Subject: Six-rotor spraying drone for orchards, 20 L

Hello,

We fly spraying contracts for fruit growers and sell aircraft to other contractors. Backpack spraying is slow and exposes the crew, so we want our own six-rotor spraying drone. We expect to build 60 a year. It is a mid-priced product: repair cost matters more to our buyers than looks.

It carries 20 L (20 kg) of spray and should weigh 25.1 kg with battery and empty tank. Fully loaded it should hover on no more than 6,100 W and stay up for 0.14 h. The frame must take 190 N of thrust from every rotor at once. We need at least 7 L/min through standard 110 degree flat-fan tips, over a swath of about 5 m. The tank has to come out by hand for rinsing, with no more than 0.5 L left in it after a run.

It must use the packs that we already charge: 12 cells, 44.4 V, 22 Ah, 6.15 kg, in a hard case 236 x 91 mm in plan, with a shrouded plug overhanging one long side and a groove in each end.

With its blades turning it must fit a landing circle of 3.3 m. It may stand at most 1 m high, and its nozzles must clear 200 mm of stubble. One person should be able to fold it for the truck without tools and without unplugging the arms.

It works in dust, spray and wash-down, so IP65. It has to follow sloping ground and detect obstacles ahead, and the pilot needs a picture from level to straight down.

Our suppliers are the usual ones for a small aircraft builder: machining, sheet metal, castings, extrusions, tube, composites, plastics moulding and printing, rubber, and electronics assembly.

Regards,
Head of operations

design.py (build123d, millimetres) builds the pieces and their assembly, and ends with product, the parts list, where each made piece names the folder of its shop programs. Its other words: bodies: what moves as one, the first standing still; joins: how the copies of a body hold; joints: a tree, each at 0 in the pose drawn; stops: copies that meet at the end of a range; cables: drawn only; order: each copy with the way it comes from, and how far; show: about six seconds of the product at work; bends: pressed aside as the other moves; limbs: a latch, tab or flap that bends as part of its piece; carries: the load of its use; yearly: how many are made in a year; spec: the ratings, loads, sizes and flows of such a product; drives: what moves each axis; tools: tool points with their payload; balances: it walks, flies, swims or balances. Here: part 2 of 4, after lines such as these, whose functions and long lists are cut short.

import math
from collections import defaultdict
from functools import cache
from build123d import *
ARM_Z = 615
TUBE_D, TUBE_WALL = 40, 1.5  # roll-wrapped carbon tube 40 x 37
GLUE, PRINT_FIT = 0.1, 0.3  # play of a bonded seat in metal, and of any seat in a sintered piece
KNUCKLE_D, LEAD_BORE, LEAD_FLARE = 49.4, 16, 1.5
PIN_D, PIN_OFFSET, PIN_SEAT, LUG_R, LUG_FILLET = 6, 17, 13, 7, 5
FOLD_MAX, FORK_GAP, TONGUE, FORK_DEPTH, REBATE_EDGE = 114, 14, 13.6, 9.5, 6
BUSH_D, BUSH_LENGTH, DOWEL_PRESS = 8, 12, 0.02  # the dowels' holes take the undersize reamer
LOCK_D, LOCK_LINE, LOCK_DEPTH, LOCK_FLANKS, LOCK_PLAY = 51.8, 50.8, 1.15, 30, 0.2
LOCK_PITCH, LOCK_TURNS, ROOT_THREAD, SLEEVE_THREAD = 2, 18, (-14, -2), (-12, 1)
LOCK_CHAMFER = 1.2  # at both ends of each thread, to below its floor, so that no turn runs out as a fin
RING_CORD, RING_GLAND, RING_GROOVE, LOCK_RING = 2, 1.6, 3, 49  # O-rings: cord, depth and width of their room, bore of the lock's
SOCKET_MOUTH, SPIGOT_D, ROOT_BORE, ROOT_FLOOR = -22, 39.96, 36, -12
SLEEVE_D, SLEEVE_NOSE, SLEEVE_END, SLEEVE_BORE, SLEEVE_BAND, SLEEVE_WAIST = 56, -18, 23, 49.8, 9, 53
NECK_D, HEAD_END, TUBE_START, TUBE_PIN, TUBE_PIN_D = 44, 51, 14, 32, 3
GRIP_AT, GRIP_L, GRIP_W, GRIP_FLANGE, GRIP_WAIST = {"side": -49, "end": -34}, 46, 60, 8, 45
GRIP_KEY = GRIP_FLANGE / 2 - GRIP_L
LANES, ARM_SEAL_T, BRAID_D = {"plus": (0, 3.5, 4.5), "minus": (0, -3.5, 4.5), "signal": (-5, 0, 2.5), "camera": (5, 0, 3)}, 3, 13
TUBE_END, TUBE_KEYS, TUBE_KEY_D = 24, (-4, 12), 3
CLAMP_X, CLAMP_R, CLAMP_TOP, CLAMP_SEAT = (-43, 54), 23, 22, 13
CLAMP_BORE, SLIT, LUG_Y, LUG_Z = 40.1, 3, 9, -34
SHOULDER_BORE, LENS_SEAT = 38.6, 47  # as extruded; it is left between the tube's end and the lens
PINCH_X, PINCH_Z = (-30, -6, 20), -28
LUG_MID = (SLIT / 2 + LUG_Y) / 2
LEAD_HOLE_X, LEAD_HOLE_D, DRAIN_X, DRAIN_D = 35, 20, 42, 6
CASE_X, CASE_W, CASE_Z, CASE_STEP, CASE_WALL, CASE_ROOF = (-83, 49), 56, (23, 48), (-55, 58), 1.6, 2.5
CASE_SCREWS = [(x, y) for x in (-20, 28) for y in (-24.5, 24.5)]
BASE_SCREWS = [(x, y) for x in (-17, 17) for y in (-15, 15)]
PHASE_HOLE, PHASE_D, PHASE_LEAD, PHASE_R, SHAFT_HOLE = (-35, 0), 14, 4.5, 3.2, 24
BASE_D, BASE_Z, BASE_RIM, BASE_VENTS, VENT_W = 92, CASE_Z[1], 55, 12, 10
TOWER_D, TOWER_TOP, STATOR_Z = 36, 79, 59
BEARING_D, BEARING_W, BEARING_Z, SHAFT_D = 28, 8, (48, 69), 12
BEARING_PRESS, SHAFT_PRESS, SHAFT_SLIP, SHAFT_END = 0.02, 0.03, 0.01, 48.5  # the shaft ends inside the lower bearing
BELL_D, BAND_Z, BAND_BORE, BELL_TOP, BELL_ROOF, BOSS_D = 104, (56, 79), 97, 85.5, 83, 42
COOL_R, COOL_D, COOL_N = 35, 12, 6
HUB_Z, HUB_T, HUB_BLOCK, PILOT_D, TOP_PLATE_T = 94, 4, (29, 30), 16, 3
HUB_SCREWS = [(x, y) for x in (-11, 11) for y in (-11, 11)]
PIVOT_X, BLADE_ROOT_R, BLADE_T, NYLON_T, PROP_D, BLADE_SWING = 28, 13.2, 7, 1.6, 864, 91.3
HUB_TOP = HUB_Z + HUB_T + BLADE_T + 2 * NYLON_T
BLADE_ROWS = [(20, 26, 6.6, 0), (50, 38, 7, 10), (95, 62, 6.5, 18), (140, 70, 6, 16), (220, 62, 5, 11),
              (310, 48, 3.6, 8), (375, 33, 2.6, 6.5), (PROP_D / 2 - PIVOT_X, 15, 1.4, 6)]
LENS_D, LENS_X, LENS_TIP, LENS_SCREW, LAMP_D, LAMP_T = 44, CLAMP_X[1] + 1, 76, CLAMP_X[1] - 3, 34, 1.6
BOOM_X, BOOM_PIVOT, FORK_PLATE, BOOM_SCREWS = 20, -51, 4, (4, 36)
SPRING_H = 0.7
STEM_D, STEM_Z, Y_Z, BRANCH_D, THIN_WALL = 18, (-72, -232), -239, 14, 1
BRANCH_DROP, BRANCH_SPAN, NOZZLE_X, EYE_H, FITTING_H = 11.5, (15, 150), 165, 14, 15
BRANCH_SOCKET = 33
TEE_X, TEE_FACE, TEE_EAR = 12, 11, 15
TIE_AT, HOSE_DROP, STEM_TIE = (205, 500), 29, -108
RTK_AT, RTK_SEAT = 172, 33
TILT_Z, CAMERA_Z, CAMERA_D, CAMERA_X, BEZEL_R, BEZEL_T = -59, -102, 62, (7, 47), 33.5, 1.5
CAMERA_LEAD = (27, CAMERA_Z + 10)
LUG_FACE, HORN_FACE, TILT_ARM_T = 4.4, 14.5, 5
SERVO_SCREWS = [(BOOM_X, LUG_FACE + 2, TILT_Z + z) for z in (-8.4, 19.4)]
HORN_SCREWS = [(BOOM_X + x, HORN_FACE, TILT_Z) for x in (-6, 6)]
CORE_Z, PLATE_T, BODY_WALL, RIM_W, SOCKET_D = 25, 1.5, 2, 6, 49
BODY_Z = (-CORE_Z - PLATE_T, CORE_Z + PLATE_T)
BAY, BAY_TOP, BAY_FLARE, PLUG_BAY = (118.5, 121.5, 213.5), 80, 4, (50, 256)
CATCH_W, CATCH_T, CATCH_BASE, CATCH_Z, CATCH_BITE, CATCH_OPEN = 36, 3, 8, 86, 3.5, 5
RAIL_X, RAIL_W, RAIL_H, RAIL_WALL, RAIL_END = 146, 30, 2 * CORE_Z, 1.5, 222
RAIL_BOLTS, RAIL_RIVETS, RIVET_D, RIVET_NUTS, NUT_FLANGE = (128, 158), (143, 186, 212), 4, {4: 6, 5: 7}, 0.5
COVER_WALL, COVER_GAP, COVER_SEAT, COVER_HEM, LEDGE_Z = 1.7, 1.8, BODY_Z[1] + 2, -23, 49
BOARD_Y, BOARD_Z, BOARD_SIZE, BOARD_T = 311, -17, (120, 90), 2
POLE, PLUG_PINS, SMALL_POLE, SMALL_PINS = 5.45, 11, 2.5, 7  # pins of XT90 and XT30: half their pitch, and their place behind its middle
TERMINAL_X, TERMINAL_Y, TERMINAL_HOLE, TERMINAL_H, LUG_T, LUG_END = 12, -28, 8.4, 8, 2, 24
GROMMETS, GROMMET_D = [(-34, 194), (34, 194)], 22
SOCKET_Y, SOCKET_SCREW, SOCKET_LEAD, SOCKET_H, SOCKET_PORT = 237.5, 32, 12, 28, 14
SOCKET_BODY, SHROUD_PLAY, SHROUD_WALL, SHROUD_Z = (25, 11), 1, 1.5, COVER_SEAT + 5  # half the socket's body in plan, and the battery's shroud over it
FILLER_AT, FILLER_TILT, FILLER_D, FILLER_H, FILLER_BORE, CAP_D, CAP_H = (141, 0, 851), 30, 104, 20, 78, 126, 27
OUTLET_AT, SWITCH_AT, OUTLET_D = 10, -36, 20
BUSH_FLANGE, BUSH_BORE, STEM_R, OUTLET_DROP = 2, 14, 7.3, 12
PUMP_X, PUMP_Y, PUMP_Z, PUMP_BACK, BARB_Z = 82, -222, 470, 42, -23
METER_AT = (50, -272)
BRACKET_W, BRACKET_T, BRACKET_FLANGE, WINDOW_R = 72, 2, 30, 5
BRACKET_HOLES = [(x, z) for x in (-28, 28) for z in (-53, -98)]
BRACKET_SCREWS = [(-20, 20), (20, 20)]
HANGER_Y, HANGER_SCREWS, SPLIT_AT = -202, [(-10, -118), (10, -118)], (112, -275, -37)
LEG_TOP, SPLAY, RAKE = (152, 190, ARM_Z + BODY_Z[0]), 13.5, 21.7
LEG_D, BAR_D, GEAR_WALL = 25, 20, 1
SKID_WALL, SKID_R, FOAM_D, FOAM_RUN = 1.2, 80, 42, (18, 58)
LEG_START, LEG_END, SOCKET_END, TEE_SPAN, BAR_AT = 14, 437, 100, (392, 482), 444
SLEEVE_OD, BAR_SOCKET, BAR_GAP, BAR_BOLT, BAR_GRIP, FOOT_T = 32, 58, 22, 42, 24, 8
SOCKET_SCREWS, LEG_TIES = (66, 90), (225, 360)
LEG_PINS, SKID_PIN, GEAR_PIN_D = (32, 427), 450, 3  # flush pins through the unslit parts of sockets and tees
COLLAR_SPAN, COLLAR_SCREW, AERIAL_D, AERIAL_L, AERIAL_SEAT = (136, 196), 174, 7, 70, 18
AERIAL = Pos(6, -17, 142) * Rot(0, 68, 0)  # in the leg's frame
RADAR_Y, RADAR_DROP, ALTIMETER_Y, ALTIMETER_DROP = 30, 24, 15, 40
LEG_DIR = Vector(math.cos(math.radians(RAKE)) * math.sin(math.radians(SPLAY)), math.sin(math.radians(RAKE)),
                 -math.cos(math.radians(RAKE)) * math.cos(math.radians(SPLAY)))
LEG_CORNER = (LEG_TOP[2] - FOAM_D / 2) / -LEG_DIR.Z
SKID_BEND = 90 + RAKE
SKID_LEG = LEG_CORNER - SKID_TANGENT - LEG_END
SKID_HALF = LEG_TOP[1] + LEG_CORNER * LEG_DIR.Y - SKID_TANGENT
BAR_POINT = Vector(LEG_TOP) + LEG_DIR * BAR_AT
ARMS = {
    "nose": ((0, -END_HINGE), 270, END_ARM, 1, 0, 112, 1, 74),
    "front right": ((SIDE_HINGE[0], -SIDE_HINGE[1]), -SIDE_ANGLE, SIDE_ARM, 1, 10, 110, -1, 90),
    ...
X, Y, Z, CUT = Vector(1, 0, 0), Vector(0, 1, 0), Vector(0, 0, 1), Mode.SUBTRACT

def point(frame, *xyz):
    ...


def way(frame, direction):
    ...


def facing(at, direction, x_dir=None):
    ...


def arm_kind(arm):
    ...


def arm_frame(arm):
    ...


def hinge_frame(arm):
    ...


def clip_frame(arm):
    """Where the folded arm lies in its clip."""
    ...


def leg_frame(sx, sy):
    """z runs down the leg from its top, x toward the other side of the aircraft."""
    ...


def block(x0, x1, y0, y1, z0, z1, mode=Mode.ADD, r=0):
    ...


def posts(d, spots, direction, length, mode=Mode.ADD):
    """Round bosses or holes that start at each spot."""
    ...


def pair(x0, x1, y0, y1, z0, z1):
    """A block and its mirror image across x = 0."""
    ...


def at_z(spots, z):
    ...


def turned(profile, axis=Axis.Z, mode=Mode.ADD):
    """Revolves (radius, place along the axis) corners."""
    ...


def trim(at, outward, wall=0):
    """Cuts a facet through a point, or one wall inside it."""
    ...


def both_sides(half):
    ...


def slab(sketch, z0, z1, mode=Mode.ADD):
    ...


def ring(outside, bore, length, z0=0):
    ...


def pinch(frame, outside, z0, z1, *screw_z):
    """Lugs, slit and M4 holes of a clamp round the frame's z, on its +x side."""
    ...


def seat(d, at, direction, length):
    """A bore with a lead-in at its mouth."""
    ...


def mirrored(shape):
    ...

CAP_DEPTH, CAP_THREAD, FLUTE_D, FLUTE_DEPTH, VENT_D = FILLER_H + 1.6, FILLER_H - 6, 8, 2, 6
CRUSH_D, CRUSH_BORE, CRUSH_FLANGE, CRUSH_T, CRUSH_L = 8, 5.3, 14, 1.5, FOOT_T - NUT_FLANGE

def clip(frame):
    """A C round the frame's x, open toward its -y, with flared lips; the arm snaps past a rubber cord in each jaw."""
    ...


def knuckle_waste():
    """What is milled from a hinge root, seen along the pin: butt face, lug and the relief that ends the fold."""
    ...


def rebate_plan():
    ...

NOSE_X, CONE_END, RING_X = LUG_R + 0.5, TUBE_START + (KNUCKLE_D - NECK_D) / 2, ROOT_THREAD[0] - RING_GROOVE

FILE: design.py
ROOT_OUTSIDE = [(KNUCKLE_D / 2, NOSE_X), (KNUCKLE_D / 2, ROOT_THREAD[1]), (LOCK_D / 2, ROOT_THREAD[1] - LOCK_CHAMFER), (LOCK_D / 2, ROOT_THREAD[0] + LOCK_CHAMFER),
                (LOCK_D / 2 - LOCK_CHAMFER, ROOT_THREAD[0]), (LOCK_RING / 2, ROOT_THREAD[0]), (LOCK_RING / 2, RING_X), (LOCK_D / 2, RING_X),
                (LOCK_D / 2, SOCKET_MOUTH), (SPIGOT_D / 2, SOCKET_MOUTH)]
HEAD_OUTSIDE = [(KNUCKLE_D / 2, -NOSE_X), (KNUCKLE_D / 2, TUBE_START), (NECK_D / 2, CONE_END), (NECK_D / 2, HEAD_END - 0.4), (NECK_D / 2 - 0.4, HEAD_END)]
HEAD_INSIDE = [(TUBE_D / 2 + 0.55, HEAD_END), ((TUBE_D + GLUE) / 2, HEAD_END - 0.5), ((TUBE_D + GLUE) / 2, TUBE_START),
               (LEAD_BORE / 2 + LEAD_FLARE, TUBE_START), (LEAD_BORE / 2, TUBE_START - LEAD_FLARE)]
SLEEVE_OUTSIDE = [(SLEEVE_D / 2 - 0.5, SLEEVE_NOSE), (SLEEVE_D / 2, SLEEVE_NOSE + 0.5), (SLEEVE_D / 2, SLEEVE_END - SLEEVE_BAND),
                  (SLEEVE_WAIST / 2, SLEEVE_END - SLEEVE_BAND + 2), (SLEEVE_WAIST / 2, SLEEVE_END - 0.8), (SLEEVE_WAIST / 2 - 0.8, SLEEVE_END)]
MOUTH_R, SLEEVE_RELIEF = LOCK_RING / 2 + RING_GLAND, (SLEEVE_THREAD[1], SLEEVE_THREAD[1] + 1.5 * LOCK_PITCH)
SLEEVE_MOUTH = [(MOUTH_R + 0.5, SLEEVE_NOSE), (MOUTH_R, SLEEVE_NOSE + 0.9), (MOUTH_R, SLEEVE_THREAD[0] - LOCK_CHAMFER), (SLEEVE_BORE / 2, SLEEVE_THREAD[0])]
SLEEVE_CONE = [(SLEEVE_BORE / 2, CONE_END - (SLEEVE_BORE - NECK_D) / 2), (NECK_D / 2 + 0.1, CONE_END - 0.1), (NECK_D / 2 + 0.1, SLEEVE_END)]


# Crest, way to the floor, and the middle of the first groove; the sleeve is drawn outward, so that nearly all play lies behind its loaded flanks
LOCK_GROOVES = {"root": (LOCK_D / 2, -1, ROOT_THREAD[0] - LOCK_PITCH), "sleeve": (SLEEVE_BORE / 2, 1, ROOT_THREAD[0] - LOCK_PITCH / 2 + 0.4 * LOCK_PLAY)}


def groove_width(kind, r):
    return (LOCK_PITCH + LOCK_PLAY) / 2 + LOCK_GROOVES[kind][1] * (LOCK_LINE - 2 * r) * math.tan(math.radians(LOCK_FLANKS / 2))


def cut_lock_thread(kind, turns):
    crest, inward, first = LOCK_GROOVES[kind]
    mouth, floor = crest - inward * 0.2, crest + inward * LOCK_DEPTH
    with BuildPart(mode=Mode.PRIVATE) as turn:
        with BuildLine() as helix:
            Helix(LOCK_PITCH, LOCK_PITCH, crest)
        with BuildSketch(Plane.XZ):
            Polygon(*[(r, s * groove_width(kind, r) / 2) for r, s in ((mouth, -1), (floor, -1), (floor, 1), (mouth, 1))][::inward], align=None)
        sweep(path=helix.wire(), is_frenet=True)
    for k in range(turns):
        add(Pos(first + k * LOCK_PITCH, 0, 0) * Rot(0, 90, 0) * turn.part, mode=CUT)


def lead_mouth(side):
    """The flare of the lead bore in a butt face, on the root (1) or the head (-1)."""
    return [(LEAD_BORE / 2 + LEAD_FLARE, side * NOSE_X), (LEAD_BORE / 2 + LEAD_FLARE, 0), (LEAD_BORE / 2, -side * LEAD_FLARE)]


def root_end(kind):
    return GRIP_AT[kind] - GRIP_L - 2


def root_outside(kind):
    return ROOT_OUTSIDE + [(SPIGOT_D / 2, root_end(kind) + 1), (SPIGOT_D / 2 - 1, root_end(kind))]


def key_holes(kind):
    """Place on the axis and outward way of the holes for the key screw; each sets the lean of one arm's pin."""
    return [(X * (GRIP_AT[kind] + GRIP_KEY), way(hinge_frame(arm).inverse(), Z)) for arm in ARMS if arm_kind(arm) == kind]


def hinge_root(kind):
    with BuildPart() as piece:
        turned(root_outside(kind) + [(ROOT_BORE / 2, root_end(kind)), (ROOT_BORE / 2, ROOT_FLOOR), (LEAD_BORE / 2, ROOT_FLOOR)] + lead_mouth(1)[::-1], Axis.X)
        cut_lock_thread("root", 8)
        extrude(knuckle_waste(), KNUCKLE_D, both=True, mode=CUT)
        block(-FORK_DEPTH, 10, 0, 30, -FORK_GAP / 2, FORK_GAP / 2, CUT)
        posts(2 * LUG_FILLET, [(0, PIN_OFFSET, PIN_SEAT)], Z, 10, CUT)
        posts(PIN_D - DOWEL_PRESS, [(0, PIN_OFFSET, -30)], Z, 60, CUT)
        for spot, outward in key_holes(kind):
            posts(4.1, [spot], outward, TUBE_D, CUT)
    return piece.part


def make_side_hinge_root():
    return hinge_root("side")


def make_end_hinge_root():
    return hinge_root("end")


def make_hinge_head():
    with BuildPart() as piece:
        turned(HEAD_OUTSIDE + HEAD_INSIDE + lead_mouth(-1)[::-1], Axis.X)
        extrude(mirror(knuckle_waste(), Plane.YZ, mode=Mode.PRIVATE), KNUCKLE_D, both=True, mode=CUT)
        slab(rebate_plan(), TONGUE / 2, 30, CUT)
        slab(rebate_plan(), -30, -TONGUE / 2, CUT)
        posts(BUSH_D, [(0, PIN_OFFSET, -30)], Z, 60, CUT)
        posts(TUBE_PIN_D - DOWEL_PRESS, [(TUBE_PIN, -30, 0)], Y, 60, CUT)
    return piece.part


def make_lock_sleeve():
    relief = [(SLEEVE_BORE / 2, SLEEVE_RELIEF[0] - LOCK_CHAMFER), *((MOUTH_R, x) for x in SLEEVE_RELIEF), (SLEEVE_BORE / 2, SLEEVE_RELIEF[1])]
    with BuildPart() as piece:
        turned(SLEEVE_OUTSIDE + (SLEEVE_MOUTH + relief + SLEEVE_CONE)[::-1], Axis.X)
        cut_lock_thread("sleeve", 9)
    return piece.part


def arm_tube(arm):
    """Drilled on its neutral axis when it is bonded: for the head's pins, and level for the motor clamp's keys."""
    length, level = ARMS[arm][2], way(hinge_frame(arm).inverse() * arm_frame(arm), Y)
    with BuildPart() as piece:
        with BuildSketch(Plane.YZ.offset(TUBE_START)):
            Circle(TUBE_D / 2)
            Circle(TUBE_D / 2 - TUBE_WALL, mode=CUT)
        extrude(amount=length + TUBE_END - TUBE_START)
        posts(TUBE_PIN_D, [(TUBE_PIN, -30, 0)], Y, 60, CUT)
        posts(TUBE_KEY_D + 0.1, [X * (length + x) - level * 30 for x in TUBE_KEYS], level, 60, CUT)
    return piece.part


def arm_seal(*lanes):
    """Closes a root's bore round the leads, which are threaded through before their plugs go on."""
    with BuildPart() as piece:
        posts(ROOT_BORE + 0.4, [(0, 0, 0)], Z, ARM_SEAL_T)
        for y, z, d in (LANES[lane] for lane in lanes):
            posts(d, [(y, z, 0)], Z, ARM_SEAL_T, CUT)
    return piece.part


def make_arm_seal():
    return arm_seal("plus", "minus", "signal")


def make_nose_seal():
    return arm_seal(*LANES)


# ---- Propulsion unit
def clamp_section():
    with BuildSketch() as section:
        Circle(CLAMP_R)
        Polygon(*both_sides([(CLAMP_R - 0.5, 4), (CLAMP_R + 1, CLAMP_SEAT - 3), (CASE_W / 2, CLAMP_SEAT), (CASE_W / 2, CLAMP_TOP)]), align=None)
        Rectangle(2 * LUG_Y, -LUG_Z, align=(Align.CENTER, Align.MAX))
        with Locations((0, CLAMP_TOP)):
            Rectangle(CASE_W, 5, align=(Align.CENTER, Align.MIN), mode=CUT)
        Circle(SHOULDER_BORE / 2, mode=CUT)
        with Locations((-17.5, 16.5), (17.5, 16.5)):
            Circle(2.5, mode=CUT)
    return section.sketch


def make_motor_clamp():
    with BuildPart() as piece:
        extrude(Plane.YZ.offset(CLAMP_X[0]) * clamp_section(), CLAMP_X[1] - CLAMP_X[0], dir=X)
        seat(CLAMP_BORE, (CLAMP_X[0], 0, 0), X, TUBE_END - CLAMP_X[0])
        seat(CLAMP_BORE, (CLAMP_X[1], 0, 0), -X, CLAMP_X[1] - LENS_SEAT)
        block(*CLAMP_X, -SLIT / 2, SLIT / 2, LUG_Z, -10, CUT)
        posts(TUBE_KEY_D, [(x, -CLAMP_R - 1, 0) for x in TUBE_KEYS], Y, 2 * CLAMP_R + 2, CUT)
        posts(6, at_z(CASE_SCREWS, CLAMP_SEAT), -Z, 40, CUT)
        posts(3.4, at_z(CASE_SCREWS, CLAMP_SEAT), Z, 10, CUT)
        posts(LEAD_HOLE_D, [(LEAD_HOLE_X, 0, 10)], Z, 15, CUT)
        posts(DRAIN_D, [(DRAIN_X, 0, LUG_Z)], Z, 20, CUT)
        posts(4.5, [(x, 0, PINCH_Z) for x in PINCH_X], -Y, LUG_Y, CUT)
        posts(4, [(x, 0, PINCH_Z) for x in PINCH_X], Y, LUG_Y, CUT)
        posts(3, [(x, LUG_MID, LUG_Z) for x in BOOM_SCREWS], Z, 8, CUT)
        posts(2.5, [(x, LUG_MID, LUG_Z) for x in BOOM_SCREWS], Z, 10, CUT)
        posts(2.5, [(LENS_SCREW, -CLAMP_R - 1, 0)], Y, 2 * CLAMP_R + 2, CUT)
    return piece.part


def case_plan():
    with BuildSketch() as plan:
        with Locations((sum(CASE_X) / 2, 0)):
            RectangleRounded(CASE_X[1] - CASE_X[0], CASE_W, 3)
    return plan.sketch


def case_pocket():
    with BuildSketch() as pocket:
        with Locations((sum(CASE_X) / 2, 0)):
            Rectangle(CASE_X[1] - CASE_X[0] - 2 * CASE_WALL, CASE_W - 2 * CASE_WALL)
        with Locations(*CASE_SCREWS):
            Circle(3.5, mode=CUT)
        fillet([v for v in pocket.vertices() if abs(v.Y) > CASE_W / 2 - CASE_WALL - 0.01], 4.5)
    return pocket.sketch


def step_pocket():
    with BuildSketch() as pocket:
        with Locations(((CASE_X[0] + CASE_STEP[0]) / 2, 0)):
            RectangleRounded(CASE_STEP[0] - CASE_X[0] - 2 * CASE_WALL, CASE_W - 2 * CASE_WALL, 4.5)
    return pocket.sketch


def make_controller_case():
    with BuildPart() as piece:
        slab(case_plan(), CASE_Z[0], CASE_STEP[1])
        block(CASE_STEP[0], CASE_X[1], -CASE_W, CASE_W, CASE_Z[1], CASE_STEP[1], CUT)
        slab(case_pocket(), CASE_Z[0], CASE_Z[1] - CASE_ROOF, CUT)
        slab(step_pocket(), CASE_Z[0], CASE_STEP[1] - CASE_ROOF, CUT)
        posts(3, at_z(CASE_SCREWS, CASE_Z[0]), Z, 8, CUT)
        posts(2.5, at_z(CASE_SCREWS, CASE_Z[0]), Z, 10, CUT)
        posts(4.5, at_z(BASE_SCREWS, CASE_Z[1]), -Z, 4, CUT)
        posts(SHAFT_HOLE, [(0, 0, CASE_Z[1])], -Z, 4, CUT)
        posts(PHASE_D, at_z([PHASE_HOLE], CASE_Z[1]), -Z, 4, CUT)
    return piece.part


def lid_plan():
    with BuildSketch() as plan:
        add(case_plan())
        with Locations(*CASE_SCREWS):
            Circle(1.7, mode=CUT)
        with Locations((LEAD_HOLE_X, 0)):
            Circle(LEAD_HOLE_D / 2, mode=CUT)
    return plan.sketch


def make_case_lid():
    with BuildPart() as piece:
        slab(lid_plan(), 0, CASE_Z[0] - CLAMP_TOP)
    return piece.part


BASE_WEB, BASE_LIP = BASE_Z + 2.5, BEARING_Z[1] + BEARING_W
BASE_OUTSIDE = [(TOWER_D / 2 - 0.5, TOWER_TOP), (TOWER_D / 2, TOWER_TOP - 0.5), (TOWER_D / 2, STATOR_Z), (19.5, STATOR_Z), (19.5, BASE_RIM), (BASE_D / 2, BASE_RIM)]
BASE_DISH = (27.5, BASE_D / 2 - 3)
BASE_BORE = (BEARING_D - BEARING_PRESS) / 2
BASE_INSIDE = [(BASE_BORE + 0.5, BASE_Z), (BASE_BORE, BASE_Z + 0.5), (BASE_BORE, BASE_LIP), (12.5, BASE_LIP), (12.5, TOWER_TOP)]
BELL_OUTSIDE = [(BOSS_D / 2 - 0.5, HUB_Z), (BOSS_D / 2, HUB_Z - 0.5), (BOSS_D / 2, BELL_TOP), (BELL_D / 2 - 3, BELL_TOP), (BELL_D / 2, BELL_TOP - 3)]
BELL_SPIGOT, BELL_DISH, BELL_HUB = BASE_LIP, BAND_BORE / 2 - 2, 8
JOURNAL_R, PRESS_R = (SHAFT_D - SHAFT_SLIP) / 2, (SHAFT_D + SHAFT_PRESS) / 2
SHAFT_OUTSIDE = [(JOURNAL_R - 0.5, SHAFT_END), (JOURNAL_R, SHAFT_END + 0.5), (JOURNAL_R, BASE_LIP), (PRESS_R, BASE_LIP + 1),
                 (PRESS_R, HUB_Z), (PILOT_D / 2 - 0.03, HUB_Z), (PILOT_D / 2 - 0.03, HUB_Z + HUB_T - 0.5), (PILOT_D / 2 - 0.53, HUB_Z + HUB_T)]
COOL_HOLES = [(COOL_R * math.cos(2 * math.pi * k / COOL_N), COOL_R * math.sin(2 * math.pi * k / COOL_N)) for k in range(COOL_N)]


def make_motor_base():
    with BuildPart() as piece:
        turned(BASE_OUTSIDE + [(BASE_D / 2, BASE_Z)] + BASE_INSIDE)
        add(ring(2 * BASE_DISH[1], 2 * BASE_DISH[0], 10, BASE_WEB), mode=CUT)
        with BuildSketch(Plane.XY.offset(BASE_RIM - 3)):
            with PolarLocations(BASE_D / 2 - 2, BASE_VENTS):
                Rectangle(8, VENT_W)
        extrude(amount=3, mode=CUT)
        posts(PHASE_D, at_z(COOL_HOLES, BASE_Z), Z, 3, CUT)
        posts(4, at_z(BASE_SCREWS, BASE_Z), Z, 8, CUT)
    return piece.part


def make_motor_bell():
    with BuildPart() as piece:
        spigot = (BAND_BORE - GLUE) / 2
        turned(BELL_OUTSIDE + [(BELL_D / 2, BAND_Z[1]), (spigot, BAND_Z[1]), (spigot, BELL_SPIGOT), (BELL_DISH, BELL_SPIGOT), (BELL_DISH, BELL_ROOF),
                               (BELL_HUB, BELL_ROOF), (BELL_HUB, BASE_LIP), (SHAFT_D / 2, BASE_LIP), (SHAFT_D / 2, HUB_Z - 0.6), (SHAFT_D / 2 + 0.6, HUB_Z)])
        posts(COOL_D, at_z(COOL_HOLES, BELL_ROOF), Z, 3, CUT)
        posts(4, at_z(HUB_SCREWS, BELL_ROOF), Z, 12, CUT)
    return piece.part


def make_motor_shaft():
    with BuildPart() as piece:
        turned(SHAFT_OUTSIDE + [(0, HUB_Z + HUB_T), (0, BASE_Z + 17), (2.1, BASE_Z + 16), (2.1, BASE_Z + 13), (2.5, BASE_Z + 13), (2.5, SHAFT_END)])
    return piece.part


def make_bearing_spacer():
    return ring(BEARING_D - 0.1, 25, BEARING_Z[1] - BEARING_Z[0] - BEARING_W)


def make_shaft_spacer():
    return ring(16, SHAFT_D + 0.2, BEARING_Z[1] - BEARING_Z[0] - BEARING_W)


def make_thrust_washer():
    return ring(16, 5.3, 2)


def hub_outline():
    with BuildSketch() as plan:
        Polygon(*both_sides([(HUB_BLOCK[0] / 2 + 2, -16), (PIVOT_X + 11, -10), (PIVOT_X + 11, 10), (HUB_BLOCK[0] / 2 + 2, 16)]), align=None)
        fillet(plan.vertices(), 9)
    return plan.sketch


def hub_block():
    with BuildSketch() as plan:
        RectangleRounded(*HUB_BLOCK, 1.5)
    return plan.sketch


def make_propeller_hub():
    """Four M4 on a 31 mm circle round a 16 mm pilot; the block is the blades' stop."""
    with BuildPart() as piece:
        slab(hub_outline(), HUB_Z, HUB_Z + HUB_T)
        slab(hub_block(), HUB_Z, HUB_TOP)
        posts(PILOT_D, [(0, 0, HUB_Z)], Z, 20, CUT)
        posts(4.2, at_z(HUB_SCREWS, HUB_Z), Z, 20, CUT)
        posts(6.1, [(s * PIVOT_X, 0, HUB_Z) for s in (-1, 1)], Z, 20, CUT)
    return piece.part


def top_plate_plan():
    with BuildSketch() as plan:
        add(hub_outline())
        with Locations(*HUB_SCREWS):
            Circle(2.15, mode=CUT)
        with Locations((-PIVOT_X, 0), (PIVOT_X, 0)):
            Circle(3.1, mode=CUT)
    return plan.sketch


def make_hub_plate():
    with BuildPart() as piece:
        slab(top_plate_plan(), 0, TOP_PLATE_T)
    return piece.part


LENS_OUTSIDE = [(-7, 19.2), (-6.4, 19.7), (0, 19.9), (0, LENS_D / 2), (3, LENS_D / 2 - 0.05), (3, 19.4), (15, 18.6), (15, 13), (LENS_TIP - LENS_X, 11), (LENS_TIP - LENS_X, 0)]
LENS_INSIDE = [(LENS_TIP - LENS_X - 2.5, 0), (LENS_TIP - LENS_X - 2.5, 9.2), (12.5, 11.2), (12.5, 15.6), (2, 16), (2, LAMP_D / 2 + 0.5), (-7, LAMP_D / 2 + 0.6)]


def lens(inside):
    with BuildPart() as piece:
        with BuildSketch(Plane.XZ) as section:
            Polygon(*LENS_OUTSIDE, *inside, align=None)
            fillet([v for v in section.vertices() if any(abs(v.X - x) + abs(v.Y - r) < 0.01 for x, r in (LENS_OUTSIDE[-2], LENS_OUTSIDE[-4]))], 2.5)
            fillet([v for v in section.vertices() if any(abs(v.X - x) + abs(v.Y - r) < 0.01 for x, r in (LENS_OUTSIDE[-3], LENS_OUTSIDE[-5], *inside[1:4]))], 1)
            fillet([v for v in section.vertices() if any(abs(v.X - x) + abs(v.Y - r) < 0.01 for x, r in (LENS_OUTSIDE[2], *inside[5:6]))], 0.6)
        revolve(axis=Axis.X)
        # tab over the ends of the clamp's lugs
        with BuildSketch(Plane.YZ):
            with Locations((0, LUG_Z - 1)):
                RectangleRounded(2 * LUG_Y + 3, 17, 4, align=(Align.CENTER, Align.MIN))
        extrude(amount=2.5, taper=1.5)
    return piece.part


def make_lens():
    with BuildPart() as piece:
        add(lens(LENS_INSIDE))
        posts(2.8, [(LENS_SCREW - LENS_X, -CLAMP_R, 0)], Y, 2 * CLAMP_R, CUT)
    return piece.part


def make_lens_gasket():
    with BuildPart() as piece:
        add(ring(LENS_D + 1, TUBE_D - 0.2, 1.5 * (LENS_X - CLAMP_X[1])))  # foam, squeezed by a third
    return piece.part


def make_lamp_board():
    with BuildPart() as piece:
        posts(LAMP_D, [(0, 0, 0)], Z, LAMP_T)
    return piece.part


# ---- Booms
def mount_plate():
    block(BOOM_X - 22, BOOM_X + 22, -14, 14, LUG_Z - FORK_PLATE, LUG_Z, r=3)
    posts(3.4, [(x, LUG_MID, LUG_Z) for x in BOOM_SCREWS], -Z, FORK_PLATE, CUT)
    posts(DRAIN_D, [(DRAIN_X, 0, LUG_Z)], -Z, FORK_PLATE, CUT)


def make_boom_fork():
    with BuildPart() as piece:
        mount_plate()
        for x in (BOOM_X - 11, BOOM_X + 7):
            block(x, x + 4, -10, 10, BOOM_PIVOT, LUG_Z - FORK_PLATE)
            posts(20, [(x, 0, BOOM_PIVOT)], X, 4)
        posts(5.3, [(0, 0, BOOM_PIVOT)], X, 40, CUT)
    return piece.part


def make_boom_root():
    top = BOOM_PIVOT - 10.5
    with BuildPart() as piece:
        turned([(0, top), (13, top), (13, STEM_Z[0]), (10.8, -104), (0, -104)])
        block(-7, 7 - SPRING_H, -10, 10, top, BOOM_PIVOT)
        posts(20, [(-7, 0, BOOM_PIVOT)], X, 14 - SPRING_H)
        posts(5.3, [(-10, 0, BOOM_PIVOT)], X, 20, CUT)
        seat(STEM_D + PRINT_FIT, (0, 0, -104), Z, STEM_Z[0] + 104)
    return piece.part


def make_boom_stem():
    return ring(STEM_D, STEM_D - 2 * THIN_WALL, STEM_Z[0] - STEM_Z[1])


def make_boom_branch():
    return ring(BRANCH_D, BRANCH_D - 2 * THIN_WALL, BRANCH_SPAN[1] - BRANCH_SPAN[0])


def branch_way(side):
    return Vector(side * math.cos(math.radians(BRANCH_DROP)), 0, -math.sin(math.radians(BRANCH_DROP)))


def spigot(at, direction):
    d = BRANCH_D - 2 * THIN_WALL - PRINT_FIT
    posts(d, [at], direction, 17)
    add(Solid.make_cone(d / 2, d / 2 - 1, 1, Plane(origin=at + direction * 17, z_dir=direction)))

def make_boom_hub():
    with BuildPart() as piece:
        turned([(0, -12), (9, -12), (11, -10), (11, 30), (0, 30)])
        for s in (-1, 1):
            posts(BRANCH_D + 4, [branch_way(s) * 3], branch_way(s), BRANCH_SOCKET - 3)
            seat(BRANCH_D + PRINT_FIT, branch_way(s) * BRANCH_SOCKET, -branch_way(s), BRANCH_SOCKET - BRANCH_SPAN[0])
        posts(8, [(TEE_X - BOOM_X, -TEE_FACE, 0)], Y, 2 * TEE_FACE)
        posts(2.3, [(TEE_X - BOOM_X, -TEE_FACE, 0)], Y, 2 * TEE_FACE, CUT)
        seat(STEM_D + PRINT_FIT, (0, 0, 30), -Z, 30 + Y_Z - STEM_Z[1])
    return piece.part


def make_nozzle_holder():
    back, gap = -branch_way(1), NOZZLE_X / math.cos(math.radians(BRANCH_DROP)) - BRANCH_SPAN[1]
    with BuildPart() as piece:
        posts(BRANCH_D - 1, [(0, 0, 0)], back, gap)
        posts(BRANCH_D, [back * (gap - 6)], back, 6)
        spigot(back * gap, back)
        posts(19, [(0, 0, -EYE_H / 2)], Z, EYE_H)
        posts(19.2, [(0, 0, EYE_H / 2)], Z, 5, CUT)
        posts(10.3, [(0, 0, -EYE_H)], Z, 2 * EYE_H, CUT)
    return piece.part


def make_antenna_mount():
    """z runs along the arm, y upward."""
    with BuildPart() as piece:
        posts(TUBE_D + 6, [(0, 0, -7)], Z, 14)
        add(Solid.make_cone(7, 13.5, RTK_SEAT - 16, Plane(origin=(0, 16, 0), z_dir=Y)))
        pinch(Pos(0, 0, 0), TUBE_D + 6, -8, 8, 0)
        posts(TUBE_D + PRINT_FIT, [(0, 0, -20)], Z, 40, CUT)
        posts(7, [(0, RTK_SEAT, 0)], -Y, 9, CUT)
    return piece.part


# ---- Camera, in the nose unit's frame
def make_camera_mount():
    with BuildPart() as piece:
        mount_plate()
        with BuildSketch(Plane.XZ.offset(-LUG_FACE)):
            with Locations((BOOM_X, TILT_Z)):
                Circle(11.4)
                Rectangle(18, 30, mode=Mode.INTERSECT)
                Rectangle(18, LUG_Z - FORK_PLATE - TILT_Z, align=(Align.CENTER, Align.MIN))
        extrude(amount=LUG_FACE + 14)
        block(BOOM_X - 6.3, BOOM_X + 6.3, -12.3, LUG_FACE, TILT_Z - 6.3, TILT_Z + 17.3, CUT)
        block(BOOM_X - 6.3, BOOM_X + 6.3, LUG_FACE, 14, TILT_Z, TILT_Z + 22, CUT)
        posts(1.75, SERVO_SCREWS, -Y, 9, CUT)
        posts(4, [(BOOM_X, -12, TILT_Z + 12)], -Y, 3, CUT)
    return piece.part


BEZEL_SCREWS = [(CAMERA_X[1], BEZEL_R * math.cos(math.radians(a)), CAMERA_Z + BEZEL_R * math.sin(math.radians(a))) for a in (45, 135, 225, 315)]


def make_camera_housing():
    (x0, x1), r = CAMERA_X, CAMERA_D / 2
    with BuildPart() as piece:
        with BuildSketch(Plane.XZ) as section:
            Polygon((x0, CAMERA_Z), (x0, CAMERA_Z + r), (x1, CAMERA_Z + r), (x1, CAMERA_Z), align=None)
            fillet([v for v in section.vertices() if v.X < x0 + 1 and v.Y > CAMERA_Z + 1], 7)
        revolve(axis=Axis((0, 0, CAMERA_Z), X))
        block(BOOM_X - 9, BOOM_X + 9, HORN_FACE, HORN_FACE + TILT_ARM_T, CAMERA_Z + 20, TILT_Z)
        posts(18, [(BOOM_X, HORN_FACE, TILT_Z)], Y, TILT_ARM_T)
        posts(6, BEZEL_SCREWS, -X, 10)
        posts(CAMERA_D - 4, [(x1, 0, CAMERA_Z)], -X, 10, CUT)
        posts(CAMERA_D - 7, [(x1, 0, CAMERA_Z)], -X, x1 - x0 - 4, CUT)
        posts(1.75, BEZEL_SCREWS, -X, 7, CUT)
        posts(2.9, HORN_SCREWS, Y, TILT_ARM_T, CUT)
        posts(4, [(CAMERA_LEAD[0], 20, CAMERA_LEAD[1])], Y, 15, CUT)
    return piece.part


def make_camera_bezel():
    ears = [(y, z - CAMERA_Z, 0) for _, y, z in BEZEL_SCREWS]
    with BuildPart() as piece:
        posts(CAMERA_D, [(0, 0, 0)], Z, BEZEL_T)
        posts(6, ears, Z, BEZEL_T)
        posts(CAMERA_D - 7, [(0, 0, 0)], Z, BEZEL_T, CUT)
        posts(2.4, ears, Z, BEZEL_T, CUT)
    return piece.part


# ---- Pump carriers
# half width, drop, middles of the units that it carries, the window behind each, grommet holes
CARRIERS = {"pump": (PUMP_X + BRACKET_W / 2, 126, (-PUMP_X, PUMP_X), (-78, 36, 60), [(METER_AT[0] - 72, -76), (28, -24)]),
            "meter": (BRACKET_W / 2, 110, (0,), (-76, 36, 40), [(0, -28)])}


def bracket(kind):
    """Origin on the front face, at the body's underside."""
    t, (half, drop, units, window, leads) = BRACKET_T, CARRIERS[kind]
    with BuildPart() as piece:
        with BuildSketch(Plane.YZ) as section:
            Polygon((0, 0), (BRACKET_FLANGE, 0), (BRACKET_FLANGE, -t), (t, -t), (t, -drop), (0, -drop), align=None)
            fillet([v for v in section.vertices() if abs(v.X) + abs(v.Y) < 0.01], 2 * t)
            fillet([v for v in section.vertices() if abs(v.X - t) + abs(v.Y + t) < 0.01], t)
        extrude(amount=half, both=True)
        fillet(piece.edges().filter_by(Axis.Y).group_by(Axis.Z)[0], WINDOW_R)
        if kind == "pump":
            posts(3.2, [(x, 0, z) for x, z in HANGER_SCREWS], Y, t, CUT)
        posts(4.5, [(u + x, 0, z) for u in units for x, z in BRACKET_HOLES], Y, t, CUT)
        posts(4.5, [(u + x, y, 0) for u in units for x, y in BRACKET_SCREWS], -Z, t, CUT)
        with BuildSketch(Plane.XZ):
            with Locations(*[(u, window[0]) for u in units]):
                RectangleRounded(*window[1:], WINDOW_R)
            with Locations(*leads):
                Circle(GROMMET_D / 2)
        extrude(amount=-t, mode=CUT)
    return piece.part


def make_pump_bracket():
    return bracket("pump")


def make_meter_bracket():
    return bracket("meter")


HANGER_DROP = ARM_Z + BODY_Z[0] - PUMP_Z - BARB_Z - 10


def make_tee_hanger():
    """In the pump bracket's frame."""
    y, (x, z) = HANGER_Y - PUMP_Y - PUMP_BACK, HANGER_SCREWS[1]
    with BuildPart() as piece:
        block(-x - 5, x + 5, -13, 0, z - 6, z + 6, r=2)
        block(-5, 5, y, -3, z - 6, z + 6)
        posts(12, [(0, y, z + 6)], -Z, HANGER_DROP + z + 6)
        posts(2.3, [(x, 0, z) for x, z in HANGER_SCREWS], -Y, 12, CUT)
        posts(2.3, [(0, y, -HANGER_DROP)], Z, 11, CUT)
    return piece.part


# ---- Landing gear
def make_leg_socket_a():
    """For the rear right and front left legs; origin at the top of the leg's axis."""
    leg = Pos(-Vector(LEG_TOP)) * leg_frame(1, 1)
    bolts = [(RAIL_X - LEG_TOP[0], y - LEG_TOP[1]) for y in RAIL_BOLTS]
    with BuildPart() as piece:
        posts(SLEEVE_OD, [point(leg, 0, 0, -10)], LEG_DIR, SOCKET_END + 10)
        trim((0, 0, -1), Z)
        block(-20, 15, RAIL_BOLTS[0] - LEG_TOP[1] - 9, 27, -FOOT_T, 0, r=6)
        with BuildSketch(Plane.YZ.offset(5), mode=Mode.PRIVATE) as gusset:
            Polygon((-62, -FOOT_T), (0, -FOOT_T), (12, -52), align=None)
        extrude(gusset.sketch, 4, dir=X)
        block(-20, -17, RAIL_BOLTS[0] - LEG_TOP[1] - 3, 21, -FOOT_T - 8, -FOOT_T)
        pinch(leg, SLEEVE_OD, SOCKET_END - 55, SOCKET_END + 1, *SOCKET_SCREWS)
        seat(LEG_D + PRINT_FIT, point(leg, 0, 0, SOCKET_END), -LEG_DIR, SOCKET_END - LEG_START)
        posts(GEAR_PIN_D, [point(leg, 0, -SLEEVE_OD / 2 - 1, LEG_PINS[0])], way(leg, Y), SLEEVE_OD + 2, CUT)
        posts(CRUSH_D + PRINT_FIT, at_z(bolts, 0), -Z, FOOT_T, CUT)
        posts(9, [(RAIL_X - LEG_TOP[0], y - LEG_TOP[1], 0) for y in RAIL_RIVETS], -Z, 1.8, CUT)
    return piece.part


def make_leg_socket_b():
    return mirrored(make_leg_socket_a())


def leg_clip(arm, side):
    """A collar on a front leg with the clip for the folded rear arm; the left one also has a socket for an aerial."""
    frame, (z0, z1) = leg_frame(side, -1).inverse() * clip_frame(arm), COLLAR_SPAN
    centre, jaw = frame.position, max((point(frame, 0, 14, s * 18) for s in (-1, 1)), key=lambda spot: spot.Z)
    with BuildPart() as piece:
        posts(SLEEVE_OD, [(0, 0, z0)], Z, z1 - z0)
        for d, start, end in ((18, Z * centre.Z, centre), (11, Vector(-6, 0, z1 - 7), jaw)):
            posts(d, [start], end - start, (end - start).length - d / 2)
        clip(frame)
        if side < 0:
            posts(AERIAL_D + 4, [AERIAL.position], way(AERIAL, Z), AERIAL_SEAT)
            posts(AERIAL_D + PRINT_FIT, [point(AERIAL, 0, 0, -8)], way(AERIAL, Z), AERIAL_SEAT + 13, CUT)
        pinch(Pos(0, 0, 0), SLEEVE_OD, z0 - 1, z1 + 1, COLLAR_SCREW)
        posts(LEG_D + PRINT_FIT, [(0, 0, z0 - 20)], Z, z1 - z0 + 40, CUT)
    return piece.part


def make_aerial_holder():
    return leg_clip("rear left", -1)


def make_leg_clip():
    return leg_clip("rear right", 1)


def make_leg():
    with BuildPart() as piece:
        add(ring(LEG_D, LEG_D - 2 * GEAR_WALL, LEG_END - LEG_START))
        posts(GEAR_PIN_D, [(0, -LEG_D, z - LEG_START) for z in LEG_PINS], Y, 2 * LEG_D, CUT)
    return piece.part


BAR_WAY = way(leg_frame(1, 1).inverse(), -X)


def make_leg_tee():
    """Joins a leg to its skid; z runs down the leg from the crossbar's axis."""
    z0, z1 = (z - BAR_AT for z in TEE_SPAN)
    with BuildPart() as piece:
        posts(SLEEVE_OD, [(0, 0, z0)], Z, z1 - z0)
        posts(BAR_D + 7, [(0, 0, 0)], BAR_WAY, BAR_SOCKET)
        pinch(Pos(0, 0, 0), SLEEVE_OD, z0 - 1, z0 + 28, z0 + 10)
        pinch(Pos(0, 0, 0), SLEEVE_OD, z1 - 22, z1 + 1, z1 - 7)
        seat(LEG_D + PRINT_FIT, (0, 0, z0), Z, z1 - z0)
        seat(LEG_D + PRINT_FIT, (0, 0, z1), -Z, 1)
        seat(BAR_D + PRINT_FIT, BAR_WAY * BAR_SOCKET, -BAR_WAY, BAR_SOCKET - BAR_GAP)
        bolt_through(BAR_WAY * BAR_BOLT, Y)
        posts(GEAR_PIN_D, [(0, -SLEEVE_OD, z - BAR_AT) for z in (LEG_PINS[1], SKID_PIN)], Y, 2 * SLEEVE_OD, CUT)
    return piece.part


def bolt_through(at, direction):
    """An M4 hole across a crossbar socket, with a spot face at each end."""
    posts(4.2, [at - direction * 15], direction, 30, CUT)
    for s in (-1, 1):
        posts(14, [at + direction * (s * BAR_GRIP / 2)], direction * s, 3, CUT)


def bar(half, bolt):
    with BuildPart() as piece:
        add(ring(BAR_D, BAR_D - 2 * GEAR_WALL, 2 * half, -half))
        posts(4.2, [(0, -BAR_D, s * bolt) for s in (-1, 1)], Y, 2 * BAR_D, CUT)
    return piece.part


CROSSBAR = (BAR_POINT.X - BAR_GAP, BAR_POINT.X - BAR_BOLT)
SUPPORT_TUBE = (BAR_POINT.Y - BAR_GAP, BAR_POINT.Y - BAR_BOLT)


def make_crossbar():
    return bar(*CROSSBAR)


def make_support_tube():
    return bar(*SUPPORT_TUBE)


RADAR_SCREWS, CROSS_D = [(s * 27, -RADAR_Y) for s in (-1, 1)], BAR_D + 8


def cross_tee(radar):
    """Clamps the middle of a crossbar; y points along the support tube."""
    with BuildPart() as piece:
        posts(CROSS_D, [(-22, 0, 0)], X, 44)
        posts(BAR_D + 7, [(0, 0, 0)], Y, BAR_SOCKET)
        if radar:
            block(-8, 8, -10, 6, 4 - RADAR_DROP, 0)
            block(-33, 33, -RADAR_Y - 8, 6, -RADAR_DROP, 4 - RADAR_DROP, r=4)
            posts(4.5, at_z(RADAR_SCREWS, -RADAR_DROP), Z, 4, CUT)
        pinch(facing((0, 0, 0), X, Z), CROSS_D, -23, 23, 0)
        posts(BAR_D + PRINT_FIT, [(-30, 0, 0)], X, 60, CUT)
        seat(BAR_D + PRINT_FIT, Y * BAR_SOCKET, -Y, BAR_SOCKET - BAR_GAP)
        bolt_through(Y * BAR_BOLT, X)
    return piece.part


def make_front_cross_tee():
    return cross_tee(True)


def make_rear_cross_tee():
    return cross_tee(False)


def make_altimeter_hanger():
    with BuildPart() as piece:
        posts(BAR_D + 6, [(0, -12, 0)], Y, 24)
        block(-8, 8, -10, 10, 4 - ALTIMETER_DROP, 0)
        block(-33, 33, -12, 12, -ALTIMETER_DROP, 4 - ALTIMETER_DROP, r=4)
        pinch(facing((0, 0, 0), Y, Z), BAR_D + 6, -13, 13, 0)
        posts(BAR_D + PRINT_FIT, [(0, -20, 0)], Y, 40, CUT)
        posts(4.5, [(x, 0, -ALTIMETER_DROP) for x, _ in RADAR_SCREWS], Z, 4, CUT)
    return piece.part


def round_bend(outside, bore, before, after):
    """Tube along x that turns up toward +y, as at the end of a skid; the bend starts at the origin."""
    with BuildPart() as piece:
        with BuildLine() as path:
            Line((-before, 0), (0, 0))
            arc = JernArc((0, 0), (1, 0), SKID_R, SKID_BEND)
            PolarLine(arc @ 1, after, SKID_BEND)
        with BuildSketch(Plane.YZ.offset(-before)):
            Circle(outside / 2)
            Circle(bore / 2, mode=CUT)
        sweep(path=path.wire())
    return piece.part


def skid_frame(side):
    up = Vector(-side * LEG_DIR.X, 0, -LEG_DIR.Z).normalized()
    return facing((side * (LEG_TOP[0] + LEG_CORNER * LEG_DIR.X), 0, FOAM_D / 2), (Y * side).cross(up), Y * side)


SKID_HOLES = [skid_frame(1).inverse() * leg_frame(1, s) * Pos(0, 0, SKID_PIN) for s in (-1, 1)]


def make_skid():
    with BuildPart() as piece:
        add(Pos(SKID_HALF, 0, 0) * round_bend(LEG_D, LEG_D - 2 * SKID_WALL, SKID_HALF, SKID_LEG))
        mirror(about=Plane.YZ)
        for frame in SKID_HOLES:
            posts(GEAR_PIN_D, [point(frame, 0, -LEG_D, 0)], way(frame, Y), 2 * LEG_D, CUT)
    return piece.part


def make_skid_foam():
    return round_bend(FOAM_D, LEG_D - 0.8, FOAM_RUN[1], FOAM_RUN[0])


# ---- Bought units
def make_stator():
    with BuildPart() as piece:
        with BuildSketch(Plane.XY.offset(STATOR_Z)):
            Circle(48)
            Circle((TOWER_D + GLUE) / 2, mode=CUT)
            with PolarLocations(47, 36):
                Rectangle(3, 2.5, mode=CUT)
        extrude(amount=16)
        add(ring(90, 62, 21, STATOR_Z - 2.5))
    return piece.part


def make_magnet_ring():
    return ring(BELL_D, BAND_BORE, BAND_Z[1] - BAND_Z[0], BAND_Z[0])


def make_speed_controller():
    """Bonded on the lid, whose hole it covers; all its leads are potted in."""
    with BuildPart() as piece:
        block(-79, CASE_X[1] - CASE_WALL - 0.2, -19, 19, CASE_Z[0], 38, r=3)
        posts(13, [(-69, -19, 44)], Y, 38)
    return piece.part


@cache
def blade(hand):
    with BuildPart() as piece:
        for x, chord, thick, pitch in BLADE_ROWS:
            with BuildSketch(Plane.YZ.offset(x).rotated((hand * pitch, 0, 0))):
                with BuildLine():
                    c, camber = hand * chord / 2, 0.03 * chord * (pitch > 0)
                    Spline((-c, 0), (0.2 * c, thick / 2 + camber), (c, 0), tangents=((hand, 0.3), (0, -1)))
                    Spline((c, 0), (0.2 * c, camber - thick / 2), (-c, 0), tangents=((0, -1), (-hand, 0.03)))
                make_face()
        loft()
        with BuildSketch():
            Circle(BLADE_ROOT_R)
            Rectangle(BLADE_ROWS[0][0] + 3, 2 * BLADE_ROOT_R, align=(Align.MIN, Align.CENTER))
            Circle(3.05, mode=CUT)
        extrude(amount=BLADE_T / 2, both=True)
    return piece.part


def make_anticlockwise_blade():
    return blade(1)


def make_clockwise_blade():
    return blade(-1)


def make_hinge_bush():
    return ring(BUSH_D, PIN_D + 0.04, BUSH_LENGTH, -BUSH_LENGTH / 2)


def make_nozzle_body():
    with BuildPart() as piece:
        turned([(2.5, EYE_H + 7), (5, EYE_H + 7), (5, 0), (9.5, 0), (9.5, -38), (8, -38), (8, -50), (2.5, -50)])
        posts(21, [(4, 0, -20)], X, 15)
        with BuildSketch(Plane.YZ.offset(18)):
            with Locations((0, -20)):
                Circle(14.5)
                with PolarLocations(14.5, 8):
                    Circle(1.6)
        extrude(amount=14)
        posts(17, [(32, 0, -20)], X, 12)
    return piece.part


def make_nozzle_cap():
    with BuildPart() as piece:
        turned([(8, -39), (12.5, -39), (12.5, -55), (9, -62), (6, -62), (5, -70), (0.6, -70), (0.6, -66), (2.5, -64), (2.5, -50), (8, -50)])
        with BuildSketch(Plane.XY.offset(-54)):
            with PolarLocations(12.5, 6):
                Circle(2.2)
        extrude(amount=14)
    return piece.part


def make_nozzle_fitting():
    with BuildPart() as piece:
        turned([(5, 0), (7, 0), (7, 12), (6, 12), (6, 13.5), (7, 13.5), (7, FITTING_H), (3.05, FITTING_H), (3.05, 9), (2.5, 9), (2.5, 8), (5, 8)])
    return piece.part


def hose_tee(hose, run, face, ear):
    d, reach = hose + 6, hose + 12
    with BuildPart() as piece:
        posts(d, [(-reach, 0, 0)], X, 2 * reach)
        posts(d - 0.4, [(0, 0, 0)], Z, reach + 2)
        block(-4, 4, -face, 4 - face, -ear - 5, -2)
        posts(run + 0.1, [(-reach, 0, 0)], X, 2 * reach, CUT)
        posts(hose + 0.05, [(0, 0, 0)], Z, reach + 2, CUT)
        posts(3.2, [(0, -face, -ear)], Y, 4, CUT)
    return piece.part


def make_hose_tee():
    return hose_tee(8, 8, 8, TEE_EAR)


def make_boom_tee():
    return hose_tee(8, 6, 8, TEE_EAR)


def make_suction_tee():
    return hose_tee(12, 12, 10, HANGER_Y - PUMP_Y)


def hose_tie(tube, drop):
    with BuildPart() as piece:
        with BuildSketch(Plane.YZ):
            Circle(tube / 2 + 1.2)
            with Locations((0, -drop)):
                Circle(5.6)
                Rectangle(5, drop - tube / 2, align=(Align.CENTER, Align.MIN))
                Circle(4.4, mode=CUT)
            Circle(tube / 2, mode=CUT)
        extrude(amount=2.4, both=True)
    return piece.part


def make_hose_tie():
    return hose_tie(TUBE_D, HOSE_DROP)


def make_stem_tie():
    return hose_tie(STEM_D, math.hypot(BOOM_X - TEE_X, TEE_FACE + 8))


def lead_tie(tube):
    """Round a tube on z and two leads on its -y side."""
    with BuildPart() as piece:
        with BuildSketch():
            Circle(tube / 2 + 1)
            with Locations((0, -tube / 2 - 2)):
                SlotOverall(8, 5)
                SlotOverall(6, 3, mode=CUT)
            Circle(tube / 2, mode=CUT)
        extrude(amount=1.8, both=True)
    return piece.part


def make_leg_tie():
    return lead_tie(LEG_D)


def make_bar_tie():
    return lead_tie(BAR_D)


def pump(side):
    """The head is turned so that its 12 mm inlet faces the middle of the aircraft."""
    with BuildPart() as piece:
        turned([(0, 0), (29, 0), (29, 52), (27, 58), (4.05, 58), (4.05, 40), (0, 40)])
        block(-31, 31, -31, 31, -14, 0, r=9)
        block(-25, 25, -25, 25, -34, -14, r=8)
        block(-19, 19, -19, 19, -60, -34, r=4)
        # heads of the screws in the head's three tiers, and of the bypass screw
        for d, reach, z in ((6, 26, -14), (5, 20.5, -34)):
            posts(d, [(sx * reach, sy * reach, z) for sx in (-1, 1) for sy in (-1, 1)], -Z, 4)
        posts(5, [(sx * 25.5, sy * 25.5, 0) for sx in (-1, 1) for sy in (-1, 1)], Z, 3)
        posts(7, [(0, 0, -60)], -Z, 5)
        for hose, s in ((12, -side), (8, side)):
            posts(hose + 5, [(0, 0, BARB_Z)], X * s, PUMP_BACK)
            posts(hose + 0.1, [(s * PUMP_BACK, 0, BARB_Z)], X * -s, 16, CUT)
        block(-35, 35, PUMP_BACK - 10, PUMP_BACK, 10, 72)
        block(-18, 18, 18, PUMP_BACK - 10, 10, 50)
        posts(7, [(-PUMP_BACK, 0, BARB_Z)], X, 2 * PUMP_BACK, CUT)
        posts(4, [(x, PUMP_BACK, z) for x, z in PUMP_HOLES], -Y, 8, CUT)
    return piece.part


def make_left_pump():
    return pump(-1)


def make_right_pump():
    return pump(1)


PUMP_HOLES = [(x, ARM_Z + BODY_Z[0] + z - PUMP_Z) for x, z in BRACKET_HOLES]
METER_Z = sum(z for _, z in BRACKET_HOLES) / 4


def make_pump_rotor():
    with BuildPart() as piece:
        turned([(0, 40.5), (4, 40.5), (4, 58.1), (26, 58.1), (26, 70), (23, 73), (0, 73)])
    return piece.part


def make_flow_meter():
    with BuildPart() as piece:
        block(-48, 46, -36, 0, METER_Z - 30, METER_Z + 30, r=6)
        block(-40, 2, -42, -36, METER_Z - 18, METER_Z + 16, r=2)
        posts(5, [(x, -36, METER_Z + z) for x in (-41, 39) for z in (-23, 23)], -Y, 1.8)  # the lid's screws
        block(-66, -48, -32, -12, METER_Z - 10, METER_Z + 10)
        posts(30, [(-72, -8, METER_Z)], -Y, 30)
        posts(17, [(-72, -8, METER_Z)], Y, 14)
        posts(17, [(-72, -23, METER_Z)], -Z, 21)
        posts(12.1, [(-72, 6, METER_Z)], -Y, 14, CUT)
        posts(12.1, [(-72, -23, METER_Z - 21)], Z, 13, CUT)
        posts(9, [(-72, 6, METER_Z)], -Y, 34, CUT)
        posts(8.8, [(-72, -23, METER_Z)], -Z, 21, CUT)
        posts(4, [(x, 0, z) for x, z in BRACKET_HOLES], -Y, 8, CUT)
    return piece.part


def make_tank_bush():
    """The stem that is pushed in swells it behind the wall, however thick that is moulded."""
    r = OUTLET_D / 2
    with BuildPart() as piece:
        turned([(BUSH_BORE / 2, 0), (r + 3, 0), (r + 3, BUSH_FLANGE), (r + 0.2, BUSH_FLANGE), (r + 0.2, 5.5), (r + 1, 6), (r - 1, 8), (BUSH_BORE / 2, 8)])
    return piece.part


BARBED_STEM = [(STEM_R, 0), (STEM_R, 8.2), (STEM_R + 0.5, 8.2), (STEM_R - 0.3, 10)]


def make_tank_outlet():
    """Its mouth lies just above the bush, in the gutter."""
    with BuildPart() as piece:
        turned([(0, -21), (13, -21), (13, -3), (22, -3), (22, 0), *BARBED_STEM, (0, BARBED_STEM[-1][1])])
        posts(17, [(0, 0, -OUTLET_DROP)], X, 30)
        posts(11, [(0, 0, -18)], Z, 30, CUT)
        posts(10, [(0, 0, -OUTLET_DROP)], X, 30, CUT)
        posts(12.1, [(30, 0, -OUTLET_DROP)], -X, 15, CUT)
    return piece.part


def make_level_switch():
    with BuildPart() as piece:
        turned([(0, -26), (6, -26), (7, -3), (10, -3), (10, 0), *BARBED_STEM, (STEM_R - 0.5, 30), (0, 30)])
    return piece.part


def make_filler_basket():
    """Hangs in the neck."""
    with BuildPart() as piece:
        turned([(44.5, 1.5), (44.5, 0), (35.5, 0), (29, -48), (0, -48), (0, -47), (28, -47), (34.5, 1.5)])
        with BuildSketch(Plane.XY.offset(-42)):
            with PolarLocations(32, 6):
                Rectangle(14, 22)
        extrude(amount=32, mode=CUT)
    return piece.part


def make_vent_valve():
    r, crown = VENT_D / 2, CAP_H + 2 - CAP_DEPTH
    with BuildPart() as piece:
        turned([(2, 1), (r + 2, 1), (r + 2, 0), (r + 0.15, 0), (r + 0.15, -crown), (r + 0.8, -crown), (1, -crown - 6), (0, -crown - 6), (0, -crown - 5), (2, -crown)])
    return piece.part


def make_battery():
    """236 x 91 in plan, with its shrouded plug in an overhang at the back and a groove for the catch in each end."""
    x, y, plug = BAY[0] - 0.5, (BAY[1] + BAY[2]) / 2, COVER_SEAT + SOCKET_H + 1
    mouth_x, mouth_y = (half + SHROUD_PLAY for half in SOCKET_BODY)
    shroud_x, shroud_y = mouth_x + SHROUD_WALL, mouth_y + SHROUD_WALL
    with BuildPart() as piece:
        block(-x, x, y - 45.5, y + 45.5, -CORE_Z, 165, r=6)
        chamfer(piece.edges().group_by(Axis.Z)[0], 4)
        block(-44, 44, y + 40, SOCKET_Y + shroud_y, plug, 110, r=4)
        block(-shroud_x, shroud_x, SOCKET_Y - shroud_y, SOCKET_Y + shroud_y, SHROUD_Z, plug, r=2 + SHROUD_WALL)
        block(-mouth_x, mouth_x, SOCKET_Y - mouth_y, SOCKET_Y + mouth_y, SHROUD_Z, plug, CUT, r=2)
        chamfer(piece.edges(Select.LAST).group_by(Axis.Z)[0], 0.8)
        block(-80, 80, y - 12, y + 12, 165, 190, r=4)
        block(-62, 62, y - 12, y + 12, 165, 183, CUT)
        add(pair(x - CATCH_BITE - 0.5, x, y - 46, y + 46, CATCH_Z - 0.3, CATCH_Z + 13), mode=CUT)
        add(pair(SOCKET_LEAD - 1, SOCKET_LEAD + 1, SOCKET_Y - 7, SOCKET_Y + 7, COVER_SEAT + 6, plug))
    return piece.part


def make_battery_socket():
    with BuildPart() as piece:
        block(-39, 39, -11, 11, 0, 4, r=4)
        block(-SOCKET_BODY[0], SOCKET_BODY[0], -SOCKET_BODY[1], SOCKET_BODY[1], 4, SOCKET_H, r=2)
        for s in (-1, 1):
            block(s * SOCKET_LEAD - 4, s * SOCKET_LEAD + 4, -9, 9, 0, SOCKET_H - 2, CUT)
            block(s * SOCKET_LEAD - 2, s * SOCKET_LEAD + 2, -8, 8, SOCKET_H - 2, SOCKET_H, CUT)
        posts(4.5, [(s * SOCKET_SCREW, 0, 0) for s in (-1, 1)], Z, 4, CUT)
    return piece.part


def make_socket_contact():
    with BuildPart() as piece:
        block(-4, 4, -9, 9, 0, SOCKET_H - 2)
        block(-1, 1, -8, 8, 5, SOCKET_H - 2, CUT)
    return piece.part


def plug(length, width, height):
    with BuildPart() as piece:
        block(-length / 2, length / 2, -width / 2, width / 2, 0, height)
        chamfer(piece.edges().filter_by(Axis.X).group_by(Axis.Y)[0], height / 4)
    return piece.part


def make_power_plug():
    with BuildPart() as piece:
        add(plug(30, 21, 11))
        posts(3.6, [(-PLUG_PINS, s * POLE, 0) for s in (-1, 1)], -Z, BOARD_T + 1)
    return piece.part


def make_board_terminal():
    with BuildPart() as piece:
        turned([(3, -BOARD_T), (4.1, -BOARD_T), (4.1, 0), (6.5, 0), (6.5, TERMINAL_H), (3, TERMINAL_H)])
    return piece.part


def make_cable_lug():
    with BuildPart() as piece:
        block(-6, 6, -14, 6, 0, LUG_T, r=5)
        posts(7, [(0, -10, 3.5)], -Y, LUG_END - 10)
        posts(6.4, [(0, 0, 0)], Z, LUG_T, CUT)
    return piece.part


def make_small_plug():
    return plug(20, 10, 6)


def cased_unit(length, width, height):
    with BuildPart() as piece:
        block(-length / 2, length / 2, -width / 2, width / 2, 0, height, r=3)
        chamfer(piece.edges().group_by(Axis.Z)[-1], 1)
    return piece.part


def make_flight_controller():
    return cased_unit(72, 48, 18)


def make_power_module():
    return cased_unit(54, 40, 14)


def make_receiver():
    return cased_unit(44, 36, 13)


def make_can_hub():
    return cased_unit(46, 38, 14)


def make_radio_stop():
    return cased_unit(28, 46, 14)


def make_satellite_unit():
    with BuildPart() as piece:
        turned([(0, 0), (26, 0), (26, 10), (21, 15), (0, 16)])
    return piece.part


def make_antenna():
    with BuildPart() as piece:
        turned([(0, -7), (3, -7), (3, 0), (13.5, 0), (13.5, 12), (12.5, 14), (12, 56), (10.5, 58), (0, 58)])
    return piece.part


def make_aerial():
    with BuildPart() as piece:
        posts(AERIAL_D, [(0, 0, 0)], Z, AERIAL_L)
        fillet(piece.edges().group_by(Axis.Z)[-1], 2.5)
    return piece.part


def make_forward_radar():
    with BuildPart() as piece:
        block(-33, 33, -20, 20, -10, 0, r=5)
        block(-28, 28, -23, 17, -32, -10, r=4)
        block(-15, 15, -24, -23, -28, -18)
        posts(4, [(x, 0, 0) for x, _ in RADAR_SCREWS], -Z, 8, CUT)
    return piece.part


def make_altimeter():
    with BuildPart() as piece:
        turned([(0, 0), (36, 0), (42, -6), (42, -34), (36, -42), (0, -42)])
        posts(4, [(x, 0, 0) for x, _ in RADAR_SCREWS], -Z, 8, CUT)
    return piece.part
